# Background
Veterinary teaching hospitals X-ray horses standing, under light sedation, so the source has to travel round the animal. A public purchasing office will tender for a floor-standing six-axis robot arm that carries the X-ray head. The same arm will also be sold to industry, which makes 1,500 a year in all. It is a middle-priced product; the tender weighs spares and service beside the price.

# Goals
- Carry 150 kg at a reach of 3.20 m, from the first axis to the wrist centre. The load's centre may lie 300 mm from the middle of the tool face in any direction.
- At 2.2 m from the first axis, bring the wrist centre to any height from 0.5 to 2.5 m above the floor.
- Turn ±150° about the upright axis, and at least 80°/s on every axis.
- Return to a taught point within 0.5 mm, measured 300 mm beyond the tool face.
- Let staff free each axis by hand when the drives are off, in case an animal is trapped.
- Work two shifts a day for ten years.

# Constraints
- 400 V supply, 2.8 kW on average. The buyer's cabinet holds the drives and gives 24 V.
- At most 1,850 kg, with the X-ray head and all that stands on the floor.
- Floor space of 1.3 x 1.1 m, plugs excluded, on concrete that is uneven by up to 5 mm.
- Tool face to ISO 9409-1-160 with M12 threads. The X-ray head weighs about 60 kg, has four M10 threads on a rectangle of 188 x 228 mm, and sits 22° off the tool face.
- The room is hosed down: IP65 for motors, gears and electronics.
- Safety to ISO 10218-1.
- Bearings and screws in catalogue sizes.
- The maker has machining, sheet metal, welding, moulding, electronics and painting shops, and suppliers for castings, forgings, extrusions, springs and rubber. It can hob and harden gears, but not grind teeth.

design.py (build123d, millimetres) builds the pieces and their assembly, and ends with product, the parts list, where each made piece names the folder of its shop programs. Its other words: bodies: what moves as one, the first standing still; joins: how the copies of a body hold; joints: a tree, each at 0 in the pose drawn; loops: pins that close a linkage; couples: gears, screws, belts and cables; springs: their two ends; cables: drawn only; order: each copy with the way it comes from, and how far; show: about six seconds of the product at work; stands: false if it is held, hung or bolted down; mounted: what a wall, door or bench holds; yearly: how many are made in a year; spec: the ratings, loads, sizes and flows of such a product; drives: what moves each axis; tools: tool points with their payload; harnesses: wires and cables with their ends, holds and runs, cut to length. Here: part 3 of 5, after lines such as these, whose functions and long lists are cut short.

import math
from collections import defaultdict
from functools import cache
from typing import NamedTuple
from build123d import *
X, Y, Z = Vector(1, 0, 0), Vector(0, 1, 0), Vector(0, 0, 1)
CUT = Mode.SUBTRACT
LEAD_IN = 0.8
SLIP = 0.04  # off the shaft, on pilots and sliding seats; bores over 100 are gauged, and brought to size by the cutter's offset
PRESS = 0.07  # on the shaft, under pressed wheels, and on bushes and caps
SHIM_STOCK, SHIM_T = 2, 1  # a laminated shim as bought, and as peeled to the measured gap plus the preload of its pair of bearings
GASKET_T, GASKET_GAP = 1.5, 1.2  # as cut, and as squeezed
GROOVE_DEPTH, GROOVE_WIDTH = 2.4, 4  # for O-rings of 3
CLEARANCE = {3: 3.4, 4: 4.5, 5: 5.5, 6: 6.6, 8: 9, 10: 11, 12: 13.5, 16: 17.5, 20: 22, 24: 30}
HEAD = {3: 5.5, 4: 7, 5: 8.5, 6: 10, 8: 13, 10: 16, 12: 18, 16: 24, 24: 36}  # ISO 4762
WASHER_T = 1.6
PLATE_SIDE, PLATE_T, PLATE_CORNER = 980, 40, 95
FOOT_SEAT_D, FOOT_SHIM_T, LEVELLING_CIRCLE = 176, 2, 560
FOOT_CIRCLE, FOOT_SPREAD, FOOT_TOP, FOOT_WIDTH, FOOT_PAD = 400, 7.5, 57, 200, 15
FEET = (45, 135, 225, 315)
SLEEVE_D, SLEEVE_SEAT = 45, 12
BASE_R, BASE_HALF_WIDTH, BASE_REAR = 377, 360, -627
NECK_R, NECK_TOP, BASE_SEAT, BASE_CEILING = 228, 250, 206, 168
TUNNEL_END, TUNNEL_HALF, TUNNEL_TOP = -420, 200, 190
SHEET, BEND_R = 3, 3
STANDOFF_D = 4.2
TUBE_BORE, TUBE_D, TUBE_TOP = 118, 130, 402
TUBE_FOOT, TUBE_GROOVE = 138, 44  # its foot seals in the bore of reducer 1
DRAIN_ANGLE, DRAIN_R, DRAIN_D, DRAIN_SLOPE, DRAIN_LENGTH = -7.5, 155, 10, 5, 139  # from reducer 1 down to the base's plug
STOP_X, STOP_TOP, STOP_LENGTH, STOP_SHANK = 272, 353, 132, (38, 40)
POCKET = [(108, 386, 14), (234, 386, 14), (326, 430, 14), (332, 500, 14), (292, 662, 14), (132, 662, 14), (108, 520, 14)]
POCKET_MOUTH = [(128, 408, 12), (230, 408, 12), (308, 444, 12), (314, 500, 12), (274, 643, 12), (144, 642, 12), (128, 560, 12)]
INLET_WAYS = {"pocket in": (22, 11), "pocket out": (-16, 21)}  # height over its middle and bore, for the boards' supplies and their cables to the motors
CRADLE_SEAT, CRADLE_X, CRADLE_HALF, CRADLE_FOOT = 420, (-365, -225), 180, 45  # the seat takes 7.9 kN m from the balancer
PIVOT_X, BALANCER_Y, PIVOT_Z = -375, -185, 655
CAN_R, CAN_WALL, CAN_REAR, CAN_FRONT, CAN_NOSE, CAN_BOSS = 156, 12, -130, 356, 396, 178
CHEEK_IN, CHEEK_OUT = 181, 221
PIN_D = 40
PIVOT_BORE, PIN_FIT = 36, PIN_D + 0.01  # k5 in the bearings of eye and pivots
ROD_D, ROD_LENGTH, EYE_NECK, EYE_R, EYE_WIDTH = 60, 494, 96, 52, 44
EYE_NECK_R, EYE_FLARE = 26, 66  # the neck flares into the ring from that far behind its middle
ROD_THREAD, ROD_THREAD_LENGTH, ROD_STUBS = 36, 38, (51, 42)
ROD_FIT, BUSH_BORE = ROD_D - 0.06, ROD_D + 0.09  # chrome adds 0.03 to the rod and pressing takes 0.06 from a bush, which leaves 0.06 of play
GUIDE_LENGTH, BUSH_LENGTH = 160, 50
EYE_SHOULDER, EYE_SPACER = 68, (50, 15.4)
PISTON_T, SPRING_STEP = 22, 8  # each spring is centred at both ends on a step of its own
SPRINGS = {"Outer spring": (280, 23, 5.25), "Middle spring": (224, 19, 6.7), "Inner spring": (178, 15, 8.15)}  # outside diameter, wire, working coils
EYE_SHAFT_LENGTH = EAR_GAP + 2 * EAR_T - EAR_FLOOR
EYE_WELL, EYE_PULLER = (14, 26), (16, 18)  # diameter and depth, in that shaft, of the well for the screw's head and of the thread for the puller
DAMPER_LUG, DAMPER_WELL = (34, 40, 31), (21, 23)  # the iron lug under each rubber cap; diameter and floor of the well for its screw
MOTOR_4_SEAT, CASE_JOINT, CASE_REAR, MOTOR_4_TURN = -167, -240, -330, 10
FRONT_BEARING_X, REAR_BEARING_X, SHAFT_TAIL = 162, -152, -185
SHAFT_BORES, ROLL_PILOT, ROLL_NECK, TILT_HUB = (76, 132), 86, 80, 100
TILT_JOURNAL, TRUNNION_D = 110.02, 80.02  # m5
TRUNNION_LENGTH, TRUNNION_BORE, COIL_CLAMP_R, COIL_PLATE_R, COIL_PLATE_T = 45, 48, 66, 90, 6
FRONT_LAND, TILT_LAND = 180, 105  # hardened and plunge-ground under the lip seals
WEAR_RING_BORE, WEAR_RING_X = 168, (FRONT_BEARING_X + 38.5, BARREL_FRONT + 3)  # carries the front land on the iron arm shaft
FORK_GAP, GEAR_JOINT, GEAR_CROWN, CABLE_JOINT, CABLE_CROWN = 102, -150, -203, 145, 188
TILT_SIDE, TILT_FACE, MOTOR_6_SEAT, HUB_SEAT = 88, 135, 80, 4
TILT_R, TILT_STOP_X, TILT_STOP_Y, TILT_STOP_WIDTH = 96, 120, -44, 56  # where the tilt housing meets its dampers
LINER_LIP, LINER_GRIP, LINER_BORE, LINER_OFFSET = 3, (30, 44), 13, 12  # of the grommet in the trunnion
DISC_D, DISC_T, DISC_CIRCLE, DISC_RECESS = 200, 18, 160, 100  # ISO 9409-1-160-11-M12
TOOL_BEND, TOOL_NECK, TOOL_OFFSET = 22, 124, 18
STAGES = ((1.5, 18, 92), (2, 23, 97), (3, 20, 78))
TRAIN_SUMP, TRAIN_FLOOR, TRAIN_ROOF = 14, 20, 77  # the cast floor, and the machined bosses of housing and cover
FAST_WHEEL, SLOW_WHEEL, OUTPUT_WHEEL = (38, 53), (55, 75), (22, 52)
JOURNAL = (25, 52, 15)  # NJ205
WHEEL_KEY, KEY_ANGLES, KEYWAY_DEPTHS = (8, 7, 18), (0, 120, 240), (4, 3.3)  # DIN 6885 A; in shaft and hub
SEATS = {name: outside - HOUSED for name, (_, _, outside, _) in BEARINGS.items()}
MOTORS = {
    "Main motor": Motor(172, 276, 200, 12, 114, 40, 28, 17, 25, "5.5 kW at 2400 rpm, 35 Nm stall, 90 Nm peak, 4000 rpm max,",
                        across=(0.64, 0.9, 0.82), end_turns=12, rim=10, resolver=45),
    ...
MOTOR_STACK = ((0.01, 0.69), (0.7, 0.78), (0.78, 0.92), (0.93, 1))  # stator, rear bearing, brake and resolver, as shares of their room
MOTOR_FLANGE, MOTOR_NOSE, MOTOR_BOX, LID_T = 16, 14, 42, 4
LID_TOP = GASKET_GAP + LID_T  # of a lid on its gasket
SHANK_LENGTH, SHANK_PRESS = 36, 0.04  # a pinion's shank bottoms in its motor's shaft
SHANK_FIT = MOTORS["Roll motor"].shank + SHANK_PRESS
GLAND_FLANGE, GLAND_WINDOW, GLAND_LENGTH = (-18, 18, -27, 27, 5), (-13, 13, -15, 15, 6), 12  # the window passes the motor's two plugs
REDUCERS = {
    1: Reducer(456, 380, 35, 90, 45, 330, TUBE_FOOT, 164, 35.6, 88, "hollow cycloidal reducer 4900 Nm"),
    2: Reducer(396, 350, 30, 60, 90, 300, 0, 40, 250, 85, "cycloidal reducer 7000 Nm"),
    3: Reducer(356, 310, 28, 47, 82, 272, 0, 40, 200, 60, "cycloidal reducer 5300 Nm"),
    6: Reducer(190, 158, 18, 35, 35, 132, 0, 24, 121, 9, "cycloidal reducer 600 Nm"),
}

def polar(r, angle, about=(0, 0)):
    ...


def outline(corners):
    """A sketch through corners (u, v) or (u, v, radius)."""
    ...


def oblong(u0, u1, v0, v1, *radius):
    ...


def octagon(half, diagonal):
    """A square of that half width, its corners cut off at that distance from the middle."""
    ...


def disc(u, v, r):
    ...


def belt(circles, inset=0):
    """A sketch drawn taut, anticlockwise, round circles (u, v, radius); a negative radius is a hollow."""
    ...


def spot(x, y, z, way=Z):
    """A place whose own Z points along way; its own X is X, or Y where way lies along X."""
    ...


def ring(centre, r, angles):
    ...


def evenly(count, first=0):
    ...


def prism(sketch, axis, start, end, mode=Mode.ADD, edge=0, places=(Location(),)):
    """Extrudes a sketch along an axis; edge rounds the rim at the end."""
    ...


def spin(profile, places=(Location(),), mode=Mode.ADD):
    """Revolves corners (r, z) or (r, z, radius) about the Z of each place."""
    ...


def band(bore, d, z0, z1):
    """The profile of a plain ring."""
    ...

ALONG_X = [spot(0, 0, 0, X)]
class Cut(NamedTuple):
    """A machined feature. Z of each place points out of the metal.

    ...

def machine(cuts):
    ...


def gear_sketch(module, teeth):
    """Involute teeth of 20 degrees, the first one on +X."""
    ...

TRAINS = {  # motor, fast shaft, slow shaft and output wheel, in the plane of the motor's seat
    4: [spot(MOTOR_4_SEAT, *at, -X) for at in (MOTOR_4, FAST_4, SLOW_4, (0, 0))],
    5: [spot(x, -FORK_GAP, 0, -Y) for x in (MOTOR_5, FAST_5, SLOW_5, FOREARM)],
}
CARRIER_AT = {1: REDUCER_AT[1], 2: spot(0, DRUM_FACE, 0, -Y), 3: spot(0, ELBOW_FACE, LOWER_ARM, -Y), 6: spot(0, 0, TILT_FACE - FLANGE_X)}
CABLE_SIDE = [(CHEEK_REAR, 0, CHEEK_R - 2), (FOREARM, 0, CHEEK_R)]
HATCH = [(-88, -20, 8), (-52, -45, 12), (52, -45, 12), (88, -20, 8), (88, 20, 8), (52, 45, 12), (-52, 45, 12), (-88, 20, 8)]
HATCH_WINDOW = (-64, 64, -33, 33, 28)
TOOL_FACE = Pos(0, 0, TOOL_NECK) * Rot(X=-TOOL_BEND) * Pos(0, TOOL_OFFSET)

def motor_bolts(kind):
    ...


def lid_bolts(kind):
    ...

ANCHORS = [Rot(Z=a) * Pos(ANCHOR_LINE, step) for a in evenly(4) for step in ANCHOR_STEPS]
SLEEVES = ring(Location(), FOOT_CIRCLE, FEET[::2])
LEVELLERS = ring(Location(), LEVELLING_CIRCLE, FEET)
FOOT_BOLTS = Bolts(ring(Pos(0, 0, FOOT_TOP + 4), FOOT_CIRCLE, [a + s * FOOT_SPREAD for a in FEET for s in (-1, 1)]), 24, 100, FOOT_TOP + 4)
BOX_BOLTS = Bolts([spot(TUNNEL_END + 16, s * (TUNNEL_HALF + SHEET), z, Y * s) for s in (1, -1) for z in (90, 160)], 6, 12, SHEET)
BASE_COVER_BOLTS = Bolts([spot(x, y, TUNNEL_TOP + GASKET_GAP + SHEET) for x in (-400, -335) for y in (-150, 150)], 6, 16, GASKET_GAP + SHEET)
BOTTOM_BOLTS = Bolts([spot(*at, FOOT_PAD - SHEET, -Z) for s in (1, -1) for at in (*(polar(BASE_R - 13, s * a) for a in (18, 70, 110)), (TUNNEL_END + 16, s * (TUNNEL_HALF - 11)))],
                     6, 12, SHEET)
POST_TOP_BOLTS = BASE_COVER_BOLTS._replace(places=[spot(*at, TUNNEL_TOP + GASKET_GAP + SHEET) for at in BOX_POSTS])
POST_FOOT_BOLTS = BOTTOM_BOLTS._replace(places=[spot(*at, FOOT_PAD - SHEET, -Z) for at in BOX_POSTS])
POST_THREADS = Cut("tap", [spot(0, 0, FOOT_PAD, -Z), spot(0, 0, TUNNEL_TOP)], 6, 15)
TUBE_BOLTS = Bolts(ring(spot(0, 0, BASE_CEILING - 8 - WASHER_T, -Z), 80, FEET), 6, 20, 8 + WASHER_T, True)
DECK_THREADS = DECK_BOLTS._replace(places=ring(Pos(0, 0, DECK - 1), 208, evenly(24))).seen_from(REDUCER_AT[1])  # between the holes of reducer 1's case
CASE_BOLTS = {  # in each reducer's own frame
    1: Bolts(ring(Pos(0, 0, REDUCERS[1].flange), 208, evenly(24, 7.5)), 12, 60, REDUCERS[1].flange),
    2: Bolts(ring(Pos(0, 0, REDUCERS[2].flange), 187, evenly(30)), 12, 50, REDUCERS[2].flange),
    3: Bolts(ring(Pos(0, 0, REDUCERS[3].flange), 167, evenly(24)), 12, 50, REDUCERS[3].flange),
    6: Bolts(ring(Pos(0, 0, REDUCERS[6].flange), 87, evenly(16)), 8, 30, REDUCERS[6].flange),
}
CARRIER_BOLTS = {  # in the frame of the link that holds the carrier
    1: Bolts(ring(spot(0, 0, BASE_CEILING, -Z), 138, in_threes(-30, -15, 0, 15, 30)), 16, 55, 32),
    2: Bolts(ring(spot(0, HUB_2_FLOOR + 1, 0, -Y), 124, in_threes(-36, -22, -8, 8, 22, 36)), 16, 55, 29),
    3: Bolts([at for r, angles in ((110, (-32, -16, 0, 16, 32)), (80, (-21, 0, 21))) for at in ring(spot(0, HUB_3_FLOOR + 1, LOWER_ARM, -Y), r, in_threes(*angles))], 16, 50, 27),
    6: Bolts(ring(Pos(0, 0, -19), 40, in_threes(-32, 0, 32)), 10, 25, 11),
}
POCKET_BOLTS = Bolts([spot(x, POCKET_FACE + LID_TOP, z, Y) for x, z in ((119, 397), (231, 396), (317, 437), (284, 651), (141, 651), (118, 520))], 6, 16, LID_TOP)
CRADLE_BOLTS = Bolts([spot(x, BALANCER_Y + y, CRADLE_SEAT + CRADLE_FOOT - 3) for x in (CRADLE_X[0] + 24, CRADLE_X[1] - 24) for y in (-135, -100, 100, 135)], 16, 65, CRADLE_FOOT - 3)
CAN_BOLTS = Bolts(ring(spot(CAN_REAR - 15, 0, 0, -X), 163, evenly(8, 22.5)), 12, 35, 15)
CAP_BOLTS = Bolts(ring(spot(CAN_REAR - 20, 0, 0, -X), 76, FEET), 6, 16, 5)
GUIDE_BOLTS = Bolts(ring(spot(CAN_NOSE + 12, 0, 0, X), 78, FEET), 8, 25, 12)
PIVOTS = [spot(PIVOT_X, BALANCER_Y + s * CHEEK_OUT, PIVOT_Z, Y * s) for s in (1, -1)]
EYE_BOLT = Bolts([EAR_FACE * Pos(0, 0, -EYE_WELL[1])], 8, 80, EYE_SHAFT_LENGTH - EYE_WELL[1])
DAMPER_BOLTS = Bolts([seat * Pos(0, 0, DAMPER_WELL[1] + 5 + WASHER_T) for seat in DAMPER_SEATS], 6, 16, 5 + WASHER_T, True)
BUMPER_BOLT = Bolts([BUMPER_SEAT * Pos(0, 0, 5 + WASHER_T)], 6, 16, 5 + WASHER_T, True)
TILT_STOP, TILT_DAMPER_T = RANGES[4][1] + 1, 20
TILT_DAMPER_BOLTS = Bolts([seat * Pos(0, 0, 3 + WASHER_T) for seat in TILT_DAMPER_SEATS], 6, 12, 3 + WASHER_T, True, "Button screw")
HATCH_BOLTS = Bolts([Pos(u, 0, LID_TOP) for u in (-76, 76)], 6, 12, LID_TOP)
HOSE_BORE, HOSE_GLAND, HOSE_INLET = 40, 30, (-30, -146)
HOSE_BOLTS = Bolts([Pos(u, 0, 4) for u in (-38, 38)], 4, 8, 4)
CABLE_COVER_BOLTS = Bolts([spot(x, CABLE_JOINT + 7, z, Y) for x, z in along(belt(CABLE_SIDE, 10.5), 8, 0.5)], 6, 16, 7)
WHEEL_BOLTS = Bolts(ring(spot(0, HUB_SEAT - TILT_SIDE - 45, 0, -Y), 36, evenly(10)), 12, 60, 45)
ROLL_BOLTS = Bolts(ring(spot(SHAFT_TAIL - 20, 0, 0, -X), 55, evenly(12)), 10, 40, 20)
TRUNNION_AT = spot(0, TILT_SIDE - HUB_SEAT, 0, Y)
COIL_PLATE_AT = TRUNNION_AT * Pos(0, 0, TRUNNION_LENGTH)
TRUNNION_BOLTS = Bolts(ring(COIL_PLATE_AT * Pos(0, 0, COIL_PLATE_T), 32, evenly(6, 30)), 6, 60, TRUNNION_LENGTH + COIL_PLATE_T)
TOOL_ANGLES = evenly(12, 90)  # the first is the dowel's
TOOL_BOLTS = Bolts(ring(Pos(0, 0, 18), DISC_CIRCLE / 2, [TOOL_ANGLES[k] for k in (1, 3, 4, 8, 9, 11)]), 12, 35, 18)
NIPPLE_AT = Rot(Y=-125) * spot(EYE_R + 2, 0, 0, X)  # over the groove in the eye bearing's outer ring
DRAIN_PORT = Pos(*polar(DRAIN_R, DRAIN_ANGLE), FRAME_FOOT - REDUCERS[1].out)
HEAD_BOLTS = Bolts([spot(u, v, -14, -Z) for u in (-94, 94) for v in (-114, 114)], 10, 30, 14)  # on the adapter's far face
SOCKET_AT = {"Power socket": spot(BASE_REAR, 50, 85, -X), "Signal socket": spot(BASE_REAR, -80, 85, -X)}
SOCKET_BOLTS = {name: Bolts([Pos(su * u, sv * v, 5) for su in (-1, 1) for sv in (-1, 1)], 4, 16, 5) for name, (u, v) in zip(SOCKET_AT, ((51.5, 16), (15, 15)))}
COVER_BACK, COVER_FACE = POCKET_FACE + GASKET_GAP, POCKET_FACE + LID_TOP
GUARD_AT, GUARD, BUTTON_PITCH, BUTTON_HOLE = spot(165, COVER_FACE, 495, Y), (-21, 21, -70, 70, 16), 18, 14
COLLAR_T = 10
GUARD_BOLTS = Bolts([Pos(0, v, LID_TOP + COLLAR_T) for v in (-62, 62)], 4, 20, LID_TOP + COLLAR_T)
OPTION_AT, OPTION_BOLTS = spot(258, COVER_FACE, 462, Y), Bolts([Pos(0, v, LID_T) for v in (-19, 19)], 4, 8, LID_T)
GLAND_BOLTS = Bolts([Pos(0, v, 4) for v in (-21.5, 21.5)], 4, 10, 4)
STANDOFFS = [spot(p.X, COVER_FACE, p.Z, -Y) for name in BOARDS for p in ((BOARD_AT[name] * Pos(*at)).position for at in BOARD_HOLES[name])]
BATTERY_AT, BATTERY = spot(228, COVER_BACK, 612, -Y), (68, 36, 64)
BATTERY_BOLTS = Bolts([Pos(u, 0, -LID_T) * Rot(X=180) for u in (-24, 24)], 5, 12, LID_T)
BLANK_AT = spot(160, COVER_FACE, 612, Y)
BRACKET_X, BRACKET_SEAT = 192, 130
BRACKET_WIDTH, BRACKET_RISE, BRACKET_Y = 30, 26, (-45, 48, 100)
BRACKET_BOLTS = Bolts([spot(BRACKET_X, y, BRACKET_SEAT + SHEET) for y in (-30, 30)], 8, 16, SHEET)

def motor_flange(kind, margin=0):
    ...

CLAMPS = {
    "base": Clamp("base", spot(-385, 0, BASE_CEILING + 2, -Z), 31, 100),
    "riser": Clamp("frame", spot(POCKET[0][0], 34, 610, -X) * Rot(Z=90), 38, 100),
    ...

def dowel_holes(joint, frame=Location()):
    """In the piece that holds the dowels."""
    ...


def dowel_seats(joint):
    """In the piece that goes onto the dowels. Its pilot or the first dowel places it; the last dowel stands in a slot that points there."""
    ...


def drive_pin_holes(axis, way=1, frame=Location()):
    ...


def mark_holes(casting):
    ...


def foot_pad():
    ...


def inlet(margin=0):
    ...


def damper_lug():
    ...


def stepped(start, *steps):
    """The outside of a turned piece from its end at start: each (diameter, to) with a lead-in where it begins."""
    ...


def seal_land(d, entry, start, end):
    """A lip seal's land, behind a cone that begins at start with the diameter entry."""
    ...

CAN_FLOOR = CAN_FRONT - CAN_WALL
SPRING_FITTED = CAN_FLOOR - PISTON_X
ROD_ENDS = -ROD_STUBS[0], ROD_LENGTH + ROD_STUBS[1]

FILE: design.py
# The springs' steps, from the outside in: cast sockets in the housing's floor, turned spigots on the piston
SPRING_SOCKETS = [(outside / 2 + 2 + (1 - up), CAN_FLOOR + SPRING_STEP * (k - 1 + up)) for k, (outside, _, _) in enumerate(SPRINGS.values()) for up in (0, 1)]
SPRING_SPIGOTS = [(outside / 2 - wire - 1.5 - up, SPRING_STEP * (k + up)) for k, (outside, wire, _) in enumerate(SPRINGS.values()) for up in (0, 1)]

@cache
def balancer_housing_casting():
    with BuildPart() as part:
        spin([(0, CAN_REAR + 5), (CAN_R, CAN_REAR + 5), (CAN_R, CAN_FRONT + 2, 22), (130, CAN_FRONT + 3, 3), (126, CAN_FRONT + 18, 8), (94, CAN_FRONT + 20, 4), (93, CAN_NOSE), (0, CAN_NOSE)], ALONG_X)
        prism(outline([(*polar(184, a), 45) for a in evenly(8, 22.5)]), X, CAN_REAR, CAN_REAR + 48, edge=12)
        for side in (1, -1):
            spin([(0, 120), (58, 120), (44, CAN_BOSS, 4), (0, CAN_BOSS)], [spot(0, 0, 0, Y * side)])
        prism(outline([(85, CAN_R - 6), (155, CAN_R - 6), (138, CAN_R + 28, 12), (102, CAN_R + 28, 12)]), Y, -8, 8)  # lifting eye
        spin([(0, CAN_REAR), (CAN_R - CAN_WALL, CAN_REAR), (CAN_R - CAN_WALL, CAN_FLOOR - 20), *SPRING_SOCKETS, (0, SPRING_SOCKETS[-1][1])], ALONG_X, CUT)
    return part.part


def balancer_housing_cuts():
    nose = spot(CAN_NOSE, 0, 0, X)
    return [Cut("face", [spot(CAN_REAR, 0, 0, -X), nose]), Cut("bore", [nose], 120, 37), Cut("bore", [spot(0, s * CAN_BOSS, 0, Y * s) for s in (1, -1)], PIVOT_BORE, 27),
            CAN_BOLTS.tapped(), GUIDE_BOLTS.tapped(), Cut("drill", [spot(120, 8, CAN_R + 14, Y)], 14, 17)]


def make_balancer_housing():
    with BuildPart() as part:
        add(balancer_housing_casting())
        machine(balancer_housing_cuts())
    return part.part


def plate(sketch, thickness, *holes):
    """A flat cut piece on z = 0, with holes (places, diameter)."""
    with BuildPart() as part:
        extrude(sketch, thickness, dir=Z)
        for places, d in holes:
            with Locations([(p.position.X, p.position.Y) for p in places]):
                Cylinder(d / 2, 3 * thickness, mode=CUT)
    return part.part


def bolt_holes(bolts, frame=Location()):
    return bolts.seen_from(frame).places, CLEARANCE[bolts.size]


LID_AT, CAP_AT = spot(CAN_REAR, 0, 0, -X), spot(CAN_REAR - CAN_BOLTS.grip, 0, 0, -X)


def balancer_lid_cuts():
    return [CAN_BOLTS.seen_from(LID_AT).clear(), CAP_BOLTS.seen_from(LID_AT).tapped(18)]


def make_balancer_lid():
    with BuildPart() as part:
        add(plate(outline([(*polar(184, a), 45) for a in evenly(8, 22.5)]), CAN_BOLTS.grip, ([Location()], 120)))
        machine(balancer_lid_cuts())
    return part.part


# Turned pieces: corners (r, z), from the bore at the lower end out, up, and back in
PROFILES = {
    "Guide sleeve": [(14, 0), *stepped(0, (SLEEVE_D - SLIP, 23.2)), (21.7, 24), (14, 24)],
    "Protection tube": [(TUBE_BORE / 2 + 4, -8), (90, -8), (90, 0), (TUBE_FOOT / 2 - 0.1, 0), (TUBE_FOOT / 2 - 0.1, TUBE_GROOVE + 8), (TUBE_D / 2 - 0.1, TUBE_GROOVE + 18),
                        (TUBE_D / 2 - 0.1, TUBE_TOP - BASE_CEILING - 2), (TUBE_D / 2 - 1, TUBE_TOP - BASE_CEILING),
                        (TUBE_BORE / 2 + 3, TUBE_TOP - BASE_CEILING), (TUBE_BORE / 2, TUBE_TOP - BASE_CEILING - 6), (TUBE_BORE / 2, -2)],
    "Stop pin": [(0, -STOP_LENGTH), (14, -STOP_LENGTH), (16, 2 - STOP_LENGTH), (20, -70), (20, 0), (STOP_SHANK[0] / 2 - SLIP / 2, 0),
                 (STOP_SHANK[0] / 2 - SLIP / 2, STOP_SHANK[1] - 1), (STOP_SHANK[0] / 2 - 1, STOP_SHANK[1]), (0, STOP_SHANK[1])],
    "Balancer cap": [(62, 0), (88, 0), (88, 4), (87, 5), (66, 5), (40, 20), (0, 20), (0, 15), (38, 15)],
    "Balancer guide": [(32.5, -GUIDE_LENGTH), *stepped(-GUIDE_LENGTH, (80, -44), (120 - SLIP, 0), (184, 10)), (90, 12), (33.5, 12), (32.5, 11)],
    "Balancer piston": [(18.5, -PISTON_T), (110, -PISTON_T), (140, -12), (140, 0), *SPRING_SPIGOTS, (30.5, SPRING_SPIGOTS[-1][1]), (30.5, 0), (18.5, 0)],
    "Balancer rod": [(0, ROD_ENDS[0]), (16.5, ROD_ENDS[0]), (18, ROD_ENDS[0] + 1.5), (18, 0), *stepped(0, (ROD_FIT, ROD_LENGTH - LEAD_IN)), (29, ROD_LENGTH), (18, ROD_LENGTH),
                     (18, ROD_ENDS[1] - 1.5), (16.5, ROD_ENDS[1]), (0, ROD_ENDS[1])],
    "Eye shaft": [(CLEARANCE[EYE_BOLT.size] / 2, -EYE_SHAFT_LENGTH), *stepped(-EYE_SHAFT_LENGTH, (PIN_FIT, -LEAD_IN)), (PIN_D / 2 - LEAD_IN, 0),
                  (EYE_WELL[0] / 2, 0), (EYE_WELL[0] / 2, -EYE_WELL[1]), (CLEARANCE[EYE_BOLT.size] / 2, -EYE_WELL[1])],
    "Eye spacer": [(PIN_D / 2 + 0.05, 0), *seal_land(EYE_SPACER[0], EYE_SPACER[0] - 3.5, EYE_SPACER[1], 0)[::-1], (PIN_D / 2 + LEAD_IN, EYE_SPACER[1]),
                   (PIN_D / 2 + 0.05, EYE_SPACER[1] - LEAD_IN)],
    "Pivot pin": [(0, -55), *stepped(-55, (PIVOT_BORE + PRESS, -28.5), (PIN_FIT, 0)), (25, 0), (25, 4), (24, 5), (0, 5)],
    "Wear ring": [(WEAR_RING_BORE / 2, WEAR_RING_X[0]), *seal_land(FRONT_LAND, FRONT_LAND - 7, *WEAR_RING_X), (WEAR_RING_BORE / 2 + LEAD_IN, WEAR_RING_X[1]),
                  (WEAR_RING_BORE / 2, WEAR_RING_X[1] - LEAD_IN)],
    "Turning disc": [(0, -34), *stepped(-34, (40 - SLIP, -30), (130, -DISC_T), (DISC_D, -LEAD_IN)), (DISC_D / 2 - LEAD_IN, 0), (DISC_RECESS / 2 + LEAD_IN, 0),
                     (DISC_RECESS / 2, -LEAD_IN), (DISC_RECESS / 2, -8), (0, -8)],
    "Centring ring": [(43, 0), *stepped(0, (DISC_RECESS - SLIP, 12.5 - LEAD_IN)), (DISC_RECESS / 2 - LEAD_IN, 12.5), (43, 12.5)],  # between disc and adapter
}
DRILLED = {
    "Protection tube": [TUBE_BOLTS.seen_from(Pos(0, 0, BASE_CEILING)).clear()],
    "Stop pin": [Cut("drill", [spot(0, -STOP_SHANK[0] / 2, 20, -Y)], 8.5, 12)],
    "Balancer cap": [CAP_BOLTS.seen_from(CAP_AT).clear()],
    "Balancer guide": [GUIDE_BOLTS.seen_from(spot(CAN_NOSE, 0, 0, X)).clear()],
    "Eye shaft": [Cut("tap", [Location()], *EYE_PULLER)], "Pivot pin": [Cut("tap", [Pos(0, 0, 5)], 12, 20)],  # for the puller
    "Turning disc": [Cut("tap", ring(Location(), DISC_CIRCLE / 2, TOOL_ANGLES[1:]), 12, DISC_T + 4), Cut("ream", ring(Location(), DISC_CIRCLE / 2, TOOL_ANGLES[:1]), 12, DISC_T + 1),
                     CARRIER_BOLTS[6].sunk(12), CARRIER_BOLTS[6].clear(), *dowel_seats(6), mark_holes("disc")],
}


def turned(name):
    with BuildPart() as part:
        revolve(Plane.XZ * outline(PROFILES[name]), Axis.Z)
        machine(DRILLED.get(name, []))
    return part.part


def make_balancer_cap():
    return turned("Balancer cap")


def make_balancer_guide():
    return turned("Balancer guide")


def make_balancer_piston():
    return turned("Balancer piston")


def make_balancer_rod():
    return turned("Balancer rod")


def make_eye_shaft():
    return turned("Eye shaft")


def make_eye_spacer():
    return turned("Eye spacer")


def make_pivot_pin():
    return turned("Pivot pin")


def make_guide_sleeve():
    return turned("Guide sleeve")


def make_protection_tube():
    with BuildPart() as part:
        add(turned("Protection tube"))
        seal_groove(TUBE_FOOT, TUBE_GROOVE)
    return part.part


def make_stop_pin():
    return turned("Stop pin")


def make_wear_ring():
    return turned("Wear ring")


def make_turning_disc():
    return turned("Turning disc")


def make_centring_ring():
    return turned("Centring ring")


def make_spring(name):
    outside, wire, _ = SPRINGS[name]
    with BuildPart() as part:
        spin(band(outside - 2 * wire, outside, 0, SPRING_FITTED))
    return part.part


@cache
def balancer_eye_casting():
    with BuildPart() as part:
        spin([(0, -EYE_NECK), (EYE_NECK_R, -EYE_NECK), (EYE_NECK_R, -EYE_FLARE, 30), (43, -25), (0, -25)], ALONG_X)
        for side in (1, -1):  # its cheeks run out into the ring's faces, clear of the ears
            prism(outline([(-EYE_FLARE - 10, side * (EYE_NECK_R + 0.5)), (-50, side * EYE_NECK_R, 10), (-42, side * (EYE_WIDTH / 2 - 1)), (0, side * (EYE_WIDTH / 2 - 1)), (0, side * 60)]), Z, -60, 60, CUT)
        spin([(0, -EYE_WIDTH / 2), (EYE_R - 2, -EYE_WIDTH / 2, 4), (EYE_R, 0), (EYE_R - 2, EYE_WIDTH / 2, 4), (0, EYE_WIDTH / 2)], [spot(0, 0, 0, Y)])
        spin([(0, 0), (7, 0, 1), (9, -8), (0, -8)], [NIPPLE_AT])
    return part.part


def balancer_eye_cuts():
    side, neck = spot(0, -EYE_WIDTH / 2, 0, -Y), spot(-EYE_NECK, 0, 0, -X)
    return [Cut("face", [neck]), Cut("bore", [side], SEATS["Eye bearing"], EYE_WIDTH / 2 + 11.5), Cut("bore", [spot(0, EYE_WIDTH / 2, 0, Y)], EYE_SHOULDER, 11),
            Cut("tap", [neck], ROD_THREAD, ROD_STUBS[1] + 4), Cut("bore", [neck], 37, 5), Cut("tap", [NIPPLE_AT], 6, 16)]


def make_balancer_eye():
    with BuildPart() as part:
        add(balancer_eye_casting())
        machine(balancer_eye_cuts())
    return part.part


@cache
def cradle_casting():
    rear, front = CRADLE_X
    with BuildPart() as part:
        prism(outline([(rear, CRADLE_SEAT), (front, CRADLE_SEAT), (front, 490, 60), (PIVOT_X + 46, PIVOT_Z + 58, 56), (PIVOT_X - 82, PIVOT_Z + 58, 56), (rear - 8, 500, 80)]),
              Y, BALANCER_Y - CHEEK_OUT, BALANCER_Y + CHEEK_OUT)
        fillet(part.edges().filter_by(lambda e: e.bounding_box().size.Y < 0.1 and e.bounding_box().max.Z > CRADLE_SEAT + 1), 8)
        prism(outline([(BALANCER_Y - CHEEK_IN, CRADLE_SEAT + CRADLE_FOOT, 26), (BALANCER_Y + CHEEK_IN, CRADLE_SEAT + CRADLE_FOOT, 26), (BALANCER_Y + CHEEK_IN, 800), (BALANCER_Y - CHEEK_IN, 800)]), X, -500, -200, CUT)
        for side in (1, -1):  # the cheeks overhang the seat
            prism(outline([(BALANCER_Y + side * y, CRADLE_SEAT + z) for y, z in ((CRADLE_HALF, 0), (CHEEK_OUT + 1, 0), (CHEEK_OUT + 1, 34))]), X, -500, -200, CUT)
    return part.part


def cradle_cuts():
    return [Cut("face", [spot(PIVOT_X, BALANCER_Y, CRADLE_SEAT, -Z)]), Cut("bore", PIVOTS, SEATS["Pivot bearing"], 32), Cut("bore", [p * Pos(0, 0, -32) for p in PIVOTS], 66, 9),
            CRADLE_BOLTS.sunk(5), CRADLE_BOLTS.clear(), *dowel_seats("cradle")]


def make_cradle():
    with BuildPart() as part:
        add(cradle_casting())
        machine(cradle_cuts())
    return part.part


# ================================================================ gears of axes 4 and 5
class Gear(NamedTuple):
    module: float
    teeth: int
    span: tuple

    @property
    def tip(self):
        return self.module * (self.teeth / 2 + 1)

    @property
    def rim(self):
        return [(self.tip, z) for z in self.span]


GEARS = {
    "Motor pinion": Gear(*STAGES[0][:2], (FAST_WHEEL[0] - 2, FAST_WHEEL[1] + 1)), "Fast wheel": Gear(*STAGES[0][::2], FAST_WHEEL),
    "Fast shaft": Gear(*STAGES[1][:2], (FAST_WHEEL[1], TRAIN_ROOF - 1)), "Slow wheel": Gear(*STAGES[1][::2], SLOW_WHEEL),
    "Slow shaft": Gear(*STAGES[2][:2], (TRAIN_FLOOR + 1, SLOW_WHEEL[0])), "Roll wheel": Gear(*STAGES[2][::2], OUTPUT_WHEEL), "Tilt wheel": Gear(*STAGES[2][::2], OUTPUT_WHEEL),
}
FAST_SEAT, SLOW_SEAT = 35, 50
JOURNAL_D = JOURNAL[0] + 0.01  # k5; with the N7 seat it takes 0.026 of a bearing's 0.035 to 0.06 of clearance
# Against 744 N m at the drive's peak, the slow wheel's fit holds 1,000 N m in oil, and its three keys bear 950 more
SLOW_FIT = SLOW_SEAT + 0.09
KEYWAYS = Cut("keyway", [Rot(Z=a) * Pos(SLOW_SEAT / 2, 0, SLOW_WHEEL[0] + 0.5 + WHEEL_KEY[2] / 2) * Rot(Y=90) for a in KEY_ANGLES], WHEEL_KEY[0], KEYWAY_DEPTHS[0], WHEEL_KEY[2])
TOP_JOURNAL = [(16, TRAIN_ROOF), *stepped(TRAIN_ROOF + 14, (JOURNAL_D, TRAIN_ROOF))[::-1], (0, TRAIN_ROOF + 14)]
ROLL_SEAT = MOTOR_4_SEAT - SHAFT_TAIL
TILT_HUB_END = TILT_SIDE - HUB_SEAT - FORK_GAP
TILT_WHEEL_AT = spot(0, -FORK_GAP, 0, -Y)


def bored(d, z0, z1, *outside):
    """A wheel's profile round a bore with a lead-in at each end."""
    return [(d / 2 + LEAD_IN, z0), *outside, (d / 2 + LEAD_IN, z1), (d / 2, z1 - LEAD_IN), (d / 2, z0 + LEAD_IN)]


PROFILES |= {
    "Motor pinion": [(0, MOTOR_NOSE - SHANK_LENGTH), *stepped(MOTOR_NOSE - SHANK_LENGTH, (SHANK_FIT, FAST_WHEEL[0] - 2)), *GEARS["Motor pinion"].rim, (0, FAST_WHEEL[1] + 1)],
    "Fast shaft": [(0, 6), *stepped(6, (JOURNAL_D, TRAIN_FLOOR), (32, FAST_WHEEL[0]), (FAST_SEAT + PRESS, FAST_WHEEL[1])), *GEARS["Fast shaft"].rim, (16, TRAIN_ROOF - 1), *TOP_JOURNAL],
    "Slow shaft": [(0, 6), *stepped(6, (JOURNAL_D, TRAIN_FLOOR)), (16, TRAIN_FLOOR), (16, TRAIN_FLOOR + 1), *GEARS["Slow shaft"].rim,
                   *stepped(TRAIN_ROOF - 1, (SLOW_FIT, SLOW_WHEEL[0]))[::-1], (16, TRAIN_ROOF - 1), *TOP_JOURNAL],
    "Fast wheel": bored(FAST_SEAT, *FAST_WHEEL, *GEARS["Fast wheel"].rim),
    "Slow wheel": bored(SLOW_SEAT, *SLOW_WHEEL, *GEARS["Slow wheel"].rim),
    "Roll wheel": [(32, ROLL_SEAT - 5), *stepped(ROLL_SEAT - 5, (ROLL_PILOT - SLIP, ROLL_SEAT)), (78, ROLL_SEAT), (78, OUTPUT_WHEEL[0]), *GEARS["Roll wheel"].rim,
                   *seal_land(ROLL_NECK, ROLL_NECK - 5, TRAIN_ROOF + 18, OUTPUT_WHEEL[1])[::-1], (33, TRAIN_ROOF + 18), (30, TRAIN_ROOF + 14), (30, ROLL_SEAT - 3)],
    "Tilt wheel": [(0, TILT_HUB_END), *stepped(TILT_HUB_END, (TILT_HUB - SLIP, TILT_HUB_END + HUB_SEAT)),
                   *seal_land(TILT_LAND, TILT_HUB - SLIP, TILT_HUB_END + HUB_SEAT, 0)[1:], *stepped(0, (TILT_JOURNAL, TRAIN_FLOOR)), (63, TRAIN_FLOOR), (63, OUTPUT_WHEEL[0]), *GEARS["Tilt wheel"].rim,
                   (92, OUTPUT_WHEEL[1]), (86, 38), (46, 38), (46, TILT_HUB_END + WHEEL_BOLTS.grip), (0, TILT_HUB_END + WHEEL_BOLTS.grip)],
    "Trunnion": [(TRUNNION_BORE / 2 + 1, 0), *stepped(0, (TRUNNION_D, 38 + SHIM_T)), (47, 38 + SHIM_T), (47, TRUNNION_LENGTH - 1), (46, TRUNNION_LENGTH), (TRUNNION_BORE / 2 + 1, TRUNNION_LENGTH),
                 (TRUNNION_BORE / 2, TRUNNION_LENGTH - 1), (TRUNNION_BORE / 2, 1)],
}
DRILLED |= {"Roll wheel": [ROLL_BOLTS.seen_from(TRAINS[4][3]).sunk(15), ROLL_BOLTS.seen_from(TRAINS[4][3]).clear(), drive_pin_holes(4, -1, TRAINS[4][3])],
            "Tilt wheel": [WHEEL_BOLTS.seen_from(TILT_WHEEL_AT).clear(), drive_pin_holes(5, -1, TILT_WHEEL_AT)], "Trunnion": [TRUNNION_BOLTS.seen_from(TRUNNION_AT).clear()],
            "Slow shaft": [KEYWAYS]}


def toothed(name):
    gear = GEARS[name]
    with BuildPart() as part:
        add(turned(name))
        prism(Face(Wire.make_circle(gear.tip + 2), [gear_sketch(gear.module, gear.teeth).outer_wire()]), Z, *gear.span, CUT)
    return part.part


def make_motor_pinion():
    return toothed("Motor pinion")


def make_fast_wheel():
    return toothed("Fast wheel")


def make_fast_shaft():
    return toothed("Fast shaft")


def make_slow_wheel():
    with BuildPart() as part:
        add(toothed("Slow wheel"))
        prism(oblong(0, SLOW_SEAT / 2 + KEYWAY_DEPTHS[1], -KEYWAYS.d / 2, KEYWAYS.d / 2), Z, *SLOW_WHEEL, CUT, places=[Rot(Z=a) for a in KEY_ANGLES])
    return part.part


def make_slow_shaft():
    return toothed("Slow shaft")


def make_roll_wheel():
    return toothed("Roll wheel")


def make_tilt_wheel():
    return toothed("Tilt wheel")


def make_trunnion():
    return turned("Trunnion")


# ================================================================ plates, covers, dampers and the tool's adapter
def floor_plate_cuts():
    top = Pos(0, 0, PLATE_T)
    seat = top * Pos(0, 0, -FOOT_SHIM_T)
    return [Cut("spot", ring(seat, FOOT_CIRCLE, FEET), FOOT_SEAT_D, FOOT_SHIM_T), Cut("bore", [seat * p for p in SLEEVES], SLEEVE_D, SLEEVE_SEAT - FOOT_SHIM_T),
            FOOT_BOLTS.on(top).tapped(PLATE_T + 7), Cut("tap", [top * p for p in LEVELLERS], 20, PLATE_T + 6), Cut("drill", [top * p for p in ANCHORS], CLEARANCE[20], PLATE_T + 1)]


def make_floor_plate():
    with BuildPart() as part:
        with BuildSketch() as blank:
            Rectangle(PLATE_SIDE, PLATE_SIDE)
            chamfer(blank.vertices(), PLATE_CORNER)
        extrude(amount=PLATE_T)
        machine(floor_plate_cuts())
    return part.part


def make_foot_shim():
    return plate(foot_pad(), FOOT_SHIM_T, (ring(Location(), FOOT_CIRCLE, (-FOOT_SPREAD, FOOT_SPREAD)), 26), ([Pos(FOOT_CIRCLE, 0)], SLEEVE_D + 1))


def coil_plate_cuts():
    return [Cut("tap", [COIL_PLATE_AT.inverse() * CLAMPS["coil plate"].seat], 8, COIL_PLATE_T + 4)]


def make_coil_plate():
    """Turns with the trunnion; the coil in motor 6's cables lies on it and is clamped to it."""
    with BuildPart() as part:
        add(plate(disc(0, 0, COIL_PLATE_R), COIL_PLATE_T, ([Location()], TRUNNION_BORE), bolt_holes(TRUNNION_BOLTS, COIL_PLATE_AT)))
        machine(coil_plate_cuts())
    return part.part


BOX_FRONT, BOX_FOOT = TUNNEL_END + 30, FOOT_PAD
POWER_WINDOW, SIGNAL_WINDOW = (84, 46), 30
SOCKET_HOLES = Cut("drill", [p for name, at in SOCKET_AT.items() for p in SOCKET_BOLTS[name].on(at).tapped().places], CLEARANCE[4], SHEET)


def make_connector_box():
    out, r = TUNNEL_HALF + SHEET, BEND_R + SHEET
    with BuildPart() as part:
        prism(outline([(BOX_FRONT, out), (BASE_REAR, out, r), (BASE_REAR, -out, r), (BOX_FRONT, -out), (BOX_FRONT, -TUNNEL_HALF),
                       (BASE_REAR + SHEET, -TUNNEL_HALF, BEND_R), (BASE_REAR + SHEET, TUNNEL_HALF, BEND_R), (BOX_FRONT, TUNNEL_HALF)]), Z, BOX_FOOT, TUNNEL_TOP)
        with Locations(SOCKET_AT["Power socket"]):
            Box(*POWER_WINDOW, 3 * SHEET, mode=CUT)
        with Locations(SOCKET_AT["Signal socket"]):
            Cylinder(SIGNAL_WINDOW / 2, 3 * SHEET, mode=CUT)
        machine([BOX_BOLTS.clear(), SOCKET_HOLES])
    return part.part


def make_base_cover():
    half = TUNNEL_HALF + 12
    return plate(outline([(BASE_REAR - 25, 40 - half, 8), (BASE_REAR + 5, -half, 8), (-400, -half, 8), (-312, 30 - half, 8), (-312, half - 30, 8), (-400, half, 8),
                          (BASE_REAR + 5, half, 8), (BASE_REAR - 25, half - 40, 8)]), SHEET, bolt_holes(BASE_COVER_BOLTS), bolt_holes(POST_TOP_BOLTS))


def make_box_gasket():
    half = TUNNEL_HALF + 7
    rim = outline([(BASE_REAR - 4, -half, 8), (BOX_FRONT, -half, 8), (-320, 30 - half, 8), (-320, half - 30, 8), (BOX_FRONT, half, 8), (BASE_REAR - 4, half, 8)])
    return plate(rim - oblong(BASE_REAR + 26, TUNNEL_END, 20 - half, half - 20, 8), GASKET_T, bolt_holes(BASE_COVER_BOLTS), bolt_holes(POST_TOP_BOLTS))


def make_bottom_plate():
    """Shuts base, tunnel and connector box from below, round two anchor nuts; what runs down the protection tube leaves by four small holes."""
    rim = (disc(0, 0, BASE_R - 2) & oblong(-500, 500, 2 - BASE_HALF_WIDTH, BASE_HALF_WIDTH - 2)) + oblong(BASE_REAR, 0, -TUNNEL_HALF - SHEET, TUNNEL_HALF + SHEET, BEND_R + SHEET)
    pads = [Rot(Z=a) * oblong(FOOT_CIRCLE - 46, FOOT_CIRCLE + 40, -86, 86, 40) for a in FEET]
    return plate(rim - pads, SHEET, bolt_holes(BOTTOM_BOLTS), bolt_holes(POST_FOOT_BOLTS), (ring(Location(), 50, FEET), 6), (ANCHORS, 40))


def make_box_post():
    with BuildPart() as part:
        prism(hexagon(13), Z, FOOT_PAD, TUNNEL_TOP)
        machine([POST_THREADS])
    return part.part


BOARD_COVER_AT = spot(0, COVER_FACE, 0, -Y)
BUTTONS = [Pos(0, (k - 2.5) * BUTTON_PITCH) for k in range(6)]


def make_board_cover():
    seen = BOARD_COVER_AT.inverse()
    with BuildPart() as part:
        add(plate(outline(POCKET), LID_T, bolt_holes(POCKET_BOLTS, BOARD_COVER_AT), bolt_holes(BATTERY_BOLTS.on(BATTERY_AT), BOARD_COVER_AT),
                  ([seen * GUARD_AT * p for p in BUTTONS], BUTTON_HOLE), ([seen * BLANK_AT], 20)))
        machine(board_cover_cuts())
    return part.part


def board_cover_cuts():
    seen = BOARD_COVER_AT.inverse()
    return [GUARD_BOLTS.on(seen * GUARD_AT).tapped(), OPTION_BOLTS.on(seen * OPTION_AT).tapped(), Cut("ream", [seen * p * Pos(0, 0, LID_T) for p in STANDOFFS], STANDOFF_D, LID_T + 1)]


def make_button_guard():
    return plate(oblong(*GUARD), LID_T, (BUTTONS, BUTTON_HOLE), bolt_holes(GUARD_BOLTS))


def guard_collar_cuts():
    return [GUARD_BOLTS.seen_from(Pos(0, 0, LID_TOP)).clear()]


def make_guard_collar():
    with BuildPart() as part:
        add(plate(oblong(-25, 25, -74, 74, 20) - oblong(-16, 16, -55, 55, 13), COLLAR_T))
        machine(guard_collar_cuts())
    return part.part


def make_option_cover():
    """Stands where a seventh axis's socket would go."""
    return plate(oblong(-17, 17, -27, 27, 4), LID_T, bolt_holes(OPTION_BOLTS))


def make_hatch_cover():
    return plate(outline(HATCH), LID_T, bolt_holes(HATCH_BOLTS))


def hose_hatch_cuts():
    return [HOSE_BOLTS.on(Pos(0, 0, LID_T)).tapped()]


def make_hose_hatch():
    with BuildPart() as part:
        add(plate(outline(HATCH), LID_T, bolt_holes(HATCH_BOLTS), ([Location()], HOSE_BORE)))
        machine(hose_hatch_cuts())
    return part.part

def motor_box(kind, wall=0):
    """The eight-sided connection box, or with a wall its inside."""
    m = MOTORS[kind]
    return octagon(m.side / 2 - 3 - wall, m.circle / 2 - m.screw + 1 - 3.5 * wall)


def make_motor_lid(kind):
    return plate(motor_box(kind), LID_T, bolt_holes(lid_bolts(kind)))


def make_motor_gasket(kind):
    return plate(motor_box(kind) - motor_box(kind, 4), GASKET_T, bolt_holes(lid_bolts(kind)))


def make_hatch_gasket():
    return plate(outline(HATCH) - oblong(*HATCH_WINDOW), GASKET_T, bolt_holes(HATCH_BOLTS))


def make_pocket_gasket():
    return plate(outline(POCKET) - outline(POCKET_MOUTH), GASKET_T, bolt_holes(POCKET_BOLTS, BOARD_COVER_AT))


WRIST_GASKET_AT, CABLE_COVER_AT = spot(0, CABLE_JOINT + GASKET_GAP, 0, -Y), Pos(0, GASKET_GAP)


def make_wrist_gasket():
    return plate(belt(CABLE_SIDE, 0.5) - belt(CABLE_SIDE, 17), GASKET_T, bolt_holes(CABLE_COVER_BOLTS, WRIST_GASKET_AT))


def make_button_membrane():
    return plate(oblong(*GUARD), GASKET_T, bolt_holes(GUARD_BOLTS))


def make_pocket_grommet():
    # the fitter slits it to lay the harness in; it is drawn whole
    with BuildPart() as part:
        prism(inlet(5), Z, 0, 4)
        prism(inlet(1.5), Z, 4, 16, edge=3)
        prism(inlet(-4), Z, 4, 16, CUT)
        for v, bore in INLET_WAYS.values():
            prism(disc(0, v, bore / 2 + 4.5), Z, 4, 16)
            prism(disc(0, v, bore / 2), Z, 0, 16, CUT)
    return part.part


def trunnion_grommet_mouth():
    with BuildPart() as part:
        spin([(0, 0), (23, 0), (21, LINER_LIP, 3), (20, LINER_GRIP[0], 1), (0, LINER_GRIP[0])])
    return part.part


def make_trunnion_grommet():
    """Lines the trunnion's bore, and holds motor 6's cables to the tilt housing."""
    # the fitter slits it to lay the cables in; it is drawn whole
    with BuildPart() as part:
        spin([(0, 0), (26.5, 0), (26.5, LINER_LIP), (TRUNNION_BORE / 2 + 0.5, LINER_LIP), (TRUNNION_BORE / 2 + 0.1, LINER_GRIP[1], 2), (0, LINER_GRIP[1])])
        add(trunnion_grommet_mouth(), mode=CUT)
        prism(disc(LINER_OFFSET, 0, LINER_BORE / 2), Z, *LINER_GRIP, CUT)
    return part.part


def make_cable_bracket():
    (start, step, end), top, r = BRACKET_Y, BRACKET_SEAT + BRACKET_RISE, BEND_R + SHEET
    with BuildPart() as part:
        prism(outline([(start, BRACKET_SEAT), (step + SHEET, BRACKET_SEAT, r), (step + SHEET, top, BEND_R), (end, top), (end, top + SHEET), (step, top + SHEET, r),
                       (step, BRACKET_SEAT + SHEET, BEND_R), (start, BRACKET_SEAT + SHEET)]), X, BRACKET_X - BRACKET_WIDTH / 2, BRACKET_X + BRACKET_WIDTH / 2)
        machine([BRACKET_BOLTS.clear(), Cut("drill", [CLAMPS["bracket"].seat], CLEARANCE[8], SHEET)])
    return part.part


BUFFERS = {"Damper": (56, 50, 36, DAMPER_BOLTS), "Bumper": (62, 62, 13, BUMPER_BOLT), "Tilt damper": (32, TILT_STOP_WIDTH, TILT_DAMPER_T, TILT_DAMPER_BOLTS)}


def buffer(name, seat=0):
    """seat: the height at which its screw's sleeve stands."""
    length, width, height, bolts = BUFFERS[name]
    with BuildPart() as part:
        with BuildSketch():
            RectangleRounded(length, width, 9)
        extrude(amount=height, taper=5)
        fillet(part.edges().group_by(Axis.Z)[-1], 3)
        with Locations((0, 0, height)):
            CounterBoreHole(bolts.clear().d / 2, HEAD[bolts.size] / 2 + 2, height - seat - 1.1 * (bolts.grip - WASHER_T))  # the washer squeezes it down to the sleeve
    return part.part


def damper_hollow():
    with BuildPart() as part:
        add(damper_lug())
        spin(band(0, DAMPER_WELL[0] - 1, DAMPER_WELL[1], DAMPER_LUG[2]), mode=CUT)
    return part.part


def make_damper():
    """A cap: the blow goes through its 11 mm end wall into the lug, and the screw only keeps it on."""
    with BuildPart() as part:
        add(buffer("Damper", DAMPER_WELL[1]))
        add(damper_hollow(), mode=CUT)
    return part.part


def make_tilt_damper():
    """90 Shore A: the rated load at full speed, 82 J, squeezes it by 8 mm, and its screw's head lies 12 mm deep."""
    return buffer("Tilt damper")


def make_bumper():
    return buffer("Bumper")


@cache
def tool_adapter_casting():
    with BuildPart() as part:
        spin(band(0, DISC_D + 2, 0, 2 * TOOL_NECK))
        split(bisect_by=Plane(TOOL_FACE), keep=Keep.BOTTOM)
        prism(oblong(-108, 108, -129, 129, 14), Z, -HEAD_BOLTS.grip, 0, places=[TOOL_FACE])
        spin([(0, TOOL_BOLTS.grip), (DISC_D / 2 - 7, TOOL_BOLTS.grip, 3), (DISC_D / 2 - 7, 2 * TOOL_NECK), (0, 2 * TOOL_NECK)], mode=CUT)
    return part.part


def tool_adapter_cuts():
    return [Cut("face", [Rot(X=180), TOOL_FACE]), Cut("bore", [Rot(X=180)], DISC_RECESS, 5), TOOL_BOLTS.clear(), HEAD_BOLTS.on(TOOL_FACE).clear(),
            Cut("ream", [Pos(0, DISC_CIRCLE / 2) * Rot(X=180)], 12, TOOL_BOLTS.grip + 2)]


def make_tool_adapter():
    with BuildPart() as part:
        add(tool_adapter_casting())
        machine(tool_adapter_cuts())
    return part.part


# ================================================================ bought units and standard parts
def motor_stack(kind):
    """Where stator, rear bearing, brake and resolver lie along a motor."""
    room = MOTORS[kind].length - MOTOR_BOX - 6 - MOTOR_FLANGE
    return [(MOTOR_FLANGE + round(room * a), MOTOR_FLANGE + round(room * b)) for a, b in MOTOR_STACK]


def seal_groove(d, z):
    spin(band(d - 2 * GROOVE_DEPTH, d + 2, z - GROOVE_WIDTH / 2, z + GROOVE_WIDTH / 2), mode=CUT)


def motor_sockets(kind):
    """Mouths of the power and the signal socket in the connection box."""
    m = MOTORS[kind]
    return [Vector(-0.16 * m.side, v, m.length - MOTOR_BOX / 2) for v in (6, -16)]


def gland_seat(kind):
    """On the side of the connection box; its Y lies across the motor."""
    m = MOTORS[kind]
    return Pos(m.side / 2 + 4, 0, m.length - MOTOR_BOX / 2) * Rot(Y=90)


def make_motor_gland(bore):
    # its two halves, the seal under them and the insert that grips three cables and their screens are one body with one bore
    with BuildPart() as part:
        prism(oblong(*GLAND_FLANGE), Z, 0, GLAND_BOLTS.grip)
        prism(hexagon(bore + 10), Z, GLAND_BOLTS.grip, GLAND_LENGTH)
        spin([(0, 0), (bore / 2, 0), (bore / 2, GLAND_LENGTH - 2), (bore / 2 + 1.5, GLAND_LENGTH), (0, GLAND_LENGTH)], mode=CUT)
        machine([GLAND_BOLTS.clear()])
    return part.part


def make_motor_housing(kind):
    m, (_, bearing, _, resolver) = MOTORS[kind], motor_stack(kind)
    half, floor = m.side / 2, m.length - MOTOR_BOX
    with BuildPart() as part:
        prism(motor_flange(kind), Z, 0, MOTOR_FLANGE)
        prism(motor_flange(kind, -2), Z, MOTOR_FLANGE, floor - 26)
        prism(motor_flange(kind), Z, floor - 26, floor)
        prism(oblong(m.circle / 2 - m.screw, m.circle, -m.screw - 2, m.screw + 2, m.screw), Z, MOTOR_FLANGE, floor, CUT, places=[Rot(Z=a) for a in FEET])
        prism(oblong(MOTOR_FLANGE + 14, floor - 40, -0.22 * m.side, 0.22 * m.side, 4), Z, half - 5, half, CUT, places=[Rot(Z=a) * Rot(Y=-90) for a in evenly(4)])
        for v in (-0.26 * m.side, 0.26 * m.side):  # a groove along each side of the panels, and blind holes in their corners
            prism(oblong(MOTOR_FLANGE + 4, floor - 30, v - 1.5, v + 1.5), Z, half - 4, half, CUT, places=[Rot(Z=a) * Rot(Y=-90) for a in evenly(4)])
            spin(band(0, 5, -6.5, 0), [Rot(Z=a) * spot(half, 0.68 * v, z, X) for a in evenly(4) for z in (MOTOR_FLANGE + 24, floor - 50)], CUT)
        prism(motor_box(kind), Z, floor, m.length)
        spin([(0, -8), *stepped(-8, (m.pilot - SLIP, 0)), (0, 0)])
        seal_groove(m.pilot, -4)
        prism(oblong(*GLAND_FLANGE), Z, -9, 0, places=[gland_seat(kind)])
        prism(motor_box(kind, 4), Z, floor, m.length, CUT)
        prism(oblong(*GLAND_WINDOW), Z, -14, 0, CUT, places=[gland_seat(kind)])
        for mouth in motor_sockets(kind):
            prism(oblong(mouth.X - 14, mouth.X, mouth.Y - 10.5, mouth.Y + 10.5), Z, floor, mouth.Z + 9)
        spin(band(0, m.across[1] * m.side, MOTOR_FLANGE, bearing[0]), mode=CUT)
        spin(band(0, 0.84 * m.side, bearing[1], resolver[1]), mode=CUT)
        spin(band(0, 2 * m.shaft, 0, bearing[1]), mode=CUT)
        spin(band(0, m.shaft + 0.2, -8, 0), mode=CUT)
        machine([motor_bolts(kind).clear(), lid_bolts(kind).tapped(), GLAND_BOLTS.on(gland_seat(kind)).tapped()])
    return part.part


def make_motor_part(kind, which):
    """Stator, rotor, bearing, brake or resolver of a motor."""
    m, (stator, bearing, brake, resolver) = MOTORS[kind], motor_stack(kind)
    (gap, wall, brake_r), shaft, (a, b) = (share * m.side / 2 for share in m.across), m.shaft / 2, stator
    front, rear = a + m.end_turns, b - m.end_turns
    profile = {
        "stator": [(gap + 3, a, 3), (wall - 4, a, 3), (wall - 4, front), (wall, front), (wall, rear), (wall - 4, rear), (wall - 4, b, 3), (gap + 3, b, 3),
                   (gap + 3, rear), (gap, rear), (gap, front), (gap + 3, front)],
        "rotor": [(0, SHANK_LENGTH - MOTOR_NOSE), (m.shank / 2, SHANK_LENGTH - MOTOR_NOSE), (m.shank / 2, -MOTOR_NOSE), (shaft, -MOTOR_NOSE), (shaft, front),
                  (gap - 0.6, front), (gap - 0.6, rear), (shaft, rear), (shaft, resolver[1] - 2), (0, resolver[1] - 2)],
        "bearing": band(m.shaft + 0.06, 2 * m.shaft, 0, bearing[1] - bearing[0]),
        "brake": band(m.shaft + 1, 2 * brake_r, *brake),
        "resolver": band(m.shaft + 1, m.shaft + m.resolver, *resolver),
    }[which]
    with BuildPart() as part:
        revolve(Plane.XZ * outline(profile), Axis.Z)
        if which == "rotor":
            for span in ((a, (a + b - m.rim) / 2), ((a + b + m.rim) / 2, b)):
                spin(band(m.shaft, 2 * (gap - m.rim), *span), mode=CUT)
    return part.part


def reducer_stack(axis):
    """Where spur gears, hold flange, the two discs and the output flange lie along a reducer."""
    r = REDUCERS[axis]
    return [tuple(round((r.out + r.back) * share) - r.back for share in span) for span in ((0.01, 0.12), (0.15, 0.36), (0.37, 0.52), (0.53, 0.68), (0.7, 1))]


def crank_circle(axis):
    r = REDUCERS[axis]
    return (r.carrier + r.hollow) / 4 if r.hollow else 0.3 * r.carrier


def main_bearings(axis):
    r, (_, hold, _, _, output) = REDUCERS[axis], reducer_stack(axis)
    width = round(0.12 * (r.out + r.back))
    return width, (hold[1] - width, output[0])


def make_reducer_case(axis):
    r, (_, hold, first, second, output) = REDUCERS[axis], reducer_stack(axis)
    race, top = (r.carrier + 0.6 * (r.body - r.carrier)) / 2, r.out - 10
    with BuildPart() as part:
        spin([(race, hold[0]), *stepped(hold[0], (r.body - SLIP, 0)), (r.d / 2, 0), (r.d / 2, r.flange), (r.body / 2, r.flange), (r.body / 2, top), (r.carrier / 2 + 0.1, top),
              (r.carrier / 2 + 0.1, top - 2), (race, top - 2), (race, output[0]), (r.carrier / 2 + 2, output[0]), (r.carrier / 2 + 2, hold[1]), (race, hold[1])])
        seal_groove(r.body, -8)
        machine([CASE_BOLTS[axis].clear(), *([DECK_THREADS.tapped()] if axis == 1 else [])])
    return part.part


def make_reducer_carrier(axis):
    r, (_, hold, _, _, output) = REDUCERS[axis], reducer_stack(axis)
    with BuildPart() as part:
        spin(band(r.hollow or r.sun + 6, r.carrier, *hold))
        spin([(r.hollow / 2, r.out), *stepped(r.out, (r.carrier - SLIP, output[0])), (r.hollow / 2, output[0])])
        spin(band(0, 0.2 * r.carrier, hold[1], output[0]), ring(Location(), crank_circle(axis), evenly(3, 90)))
        spin(band(0, 0.1 * r.carrier, hold[0], output[0] + 6), ring(Location(), crank_circle(axis), evenly(3, 30)), CUT)
        machine([CARRIER_BOLTS[axis].seen_from(CARRIER_AT[axis]).tapped()])
        machine([dowel_holes(axis, frame=CARRIER_AT[axis])])
        if axis == 1:  # seat of the lower centre bearing, and oil port
            seat = spot(0, 0, hold[0], -Z)
            machine([Cut("bore", [seat], SEATS["Centre bearing"], 20), Cut("drill", [seat], 174, 21.5)])
            spin(band(0, DRAIN_D, 0, r.out - output[0]), [CARRIER_AT[1].inverse() * DRAIN_PORT], CUT)
        if axis == 6:  # the turning disc's pilot
            machine([Cut("bore", [Pos(0, 0, r.out)], 40, 5)])
    return part.part


ECCENTRIC = 1.5


def make_reducer_disc(axis):
    # a cycloid disc, without its lobes
    r, (_, _, first, _, _) = REDUCERS[axis], reducer_stack(axis)
    return plate(disc(0, 0, r.carrier / 2 + 2 - ECCENTRIC), first[1] - first[0] - 1, ([Location()], (r.hollow or r.sun) + 6),
                 (ring(Location(), crank_circle(axis), evenly(3, 90)), 0.2 * r.carrier + 4 * ECCENTRIC), (ring(Location(), crank_circle(axis), evenly(3, 30)), 0.17 * r.carrier))


def make_reducer_crank(axis):
    # a crankshaft with two eccentrics and its spur gear, without teeth
    r, (gears, _, first, second, output) = REDUCERS[axis], reducer_stack(axis)
    with BuildPart() as part:
        spin(band(0, 0.1 * r.carrier, gears[0], output[0] + 6))
        spin(band(0, 2 * crank_circle(axis) - r.sun - 0.6, *gears))
        for span, throw in ((first, ECCENTRIC), (second, -ECCENTRIC)):
            prism(disc(throw, 0, 0.085 * r.carrier), Z, span[0], span[1] - 1)
    return part.part


def make_reducer_bearing(axis):
    r = REDUCERS[axis]
    with BuildPart() as part:
        spin(band(r.carrier + 0.06, r.carrier + 0.6 * (r.body - r.carrier), 0, main_bearings(axis)[0]))
    return part.part
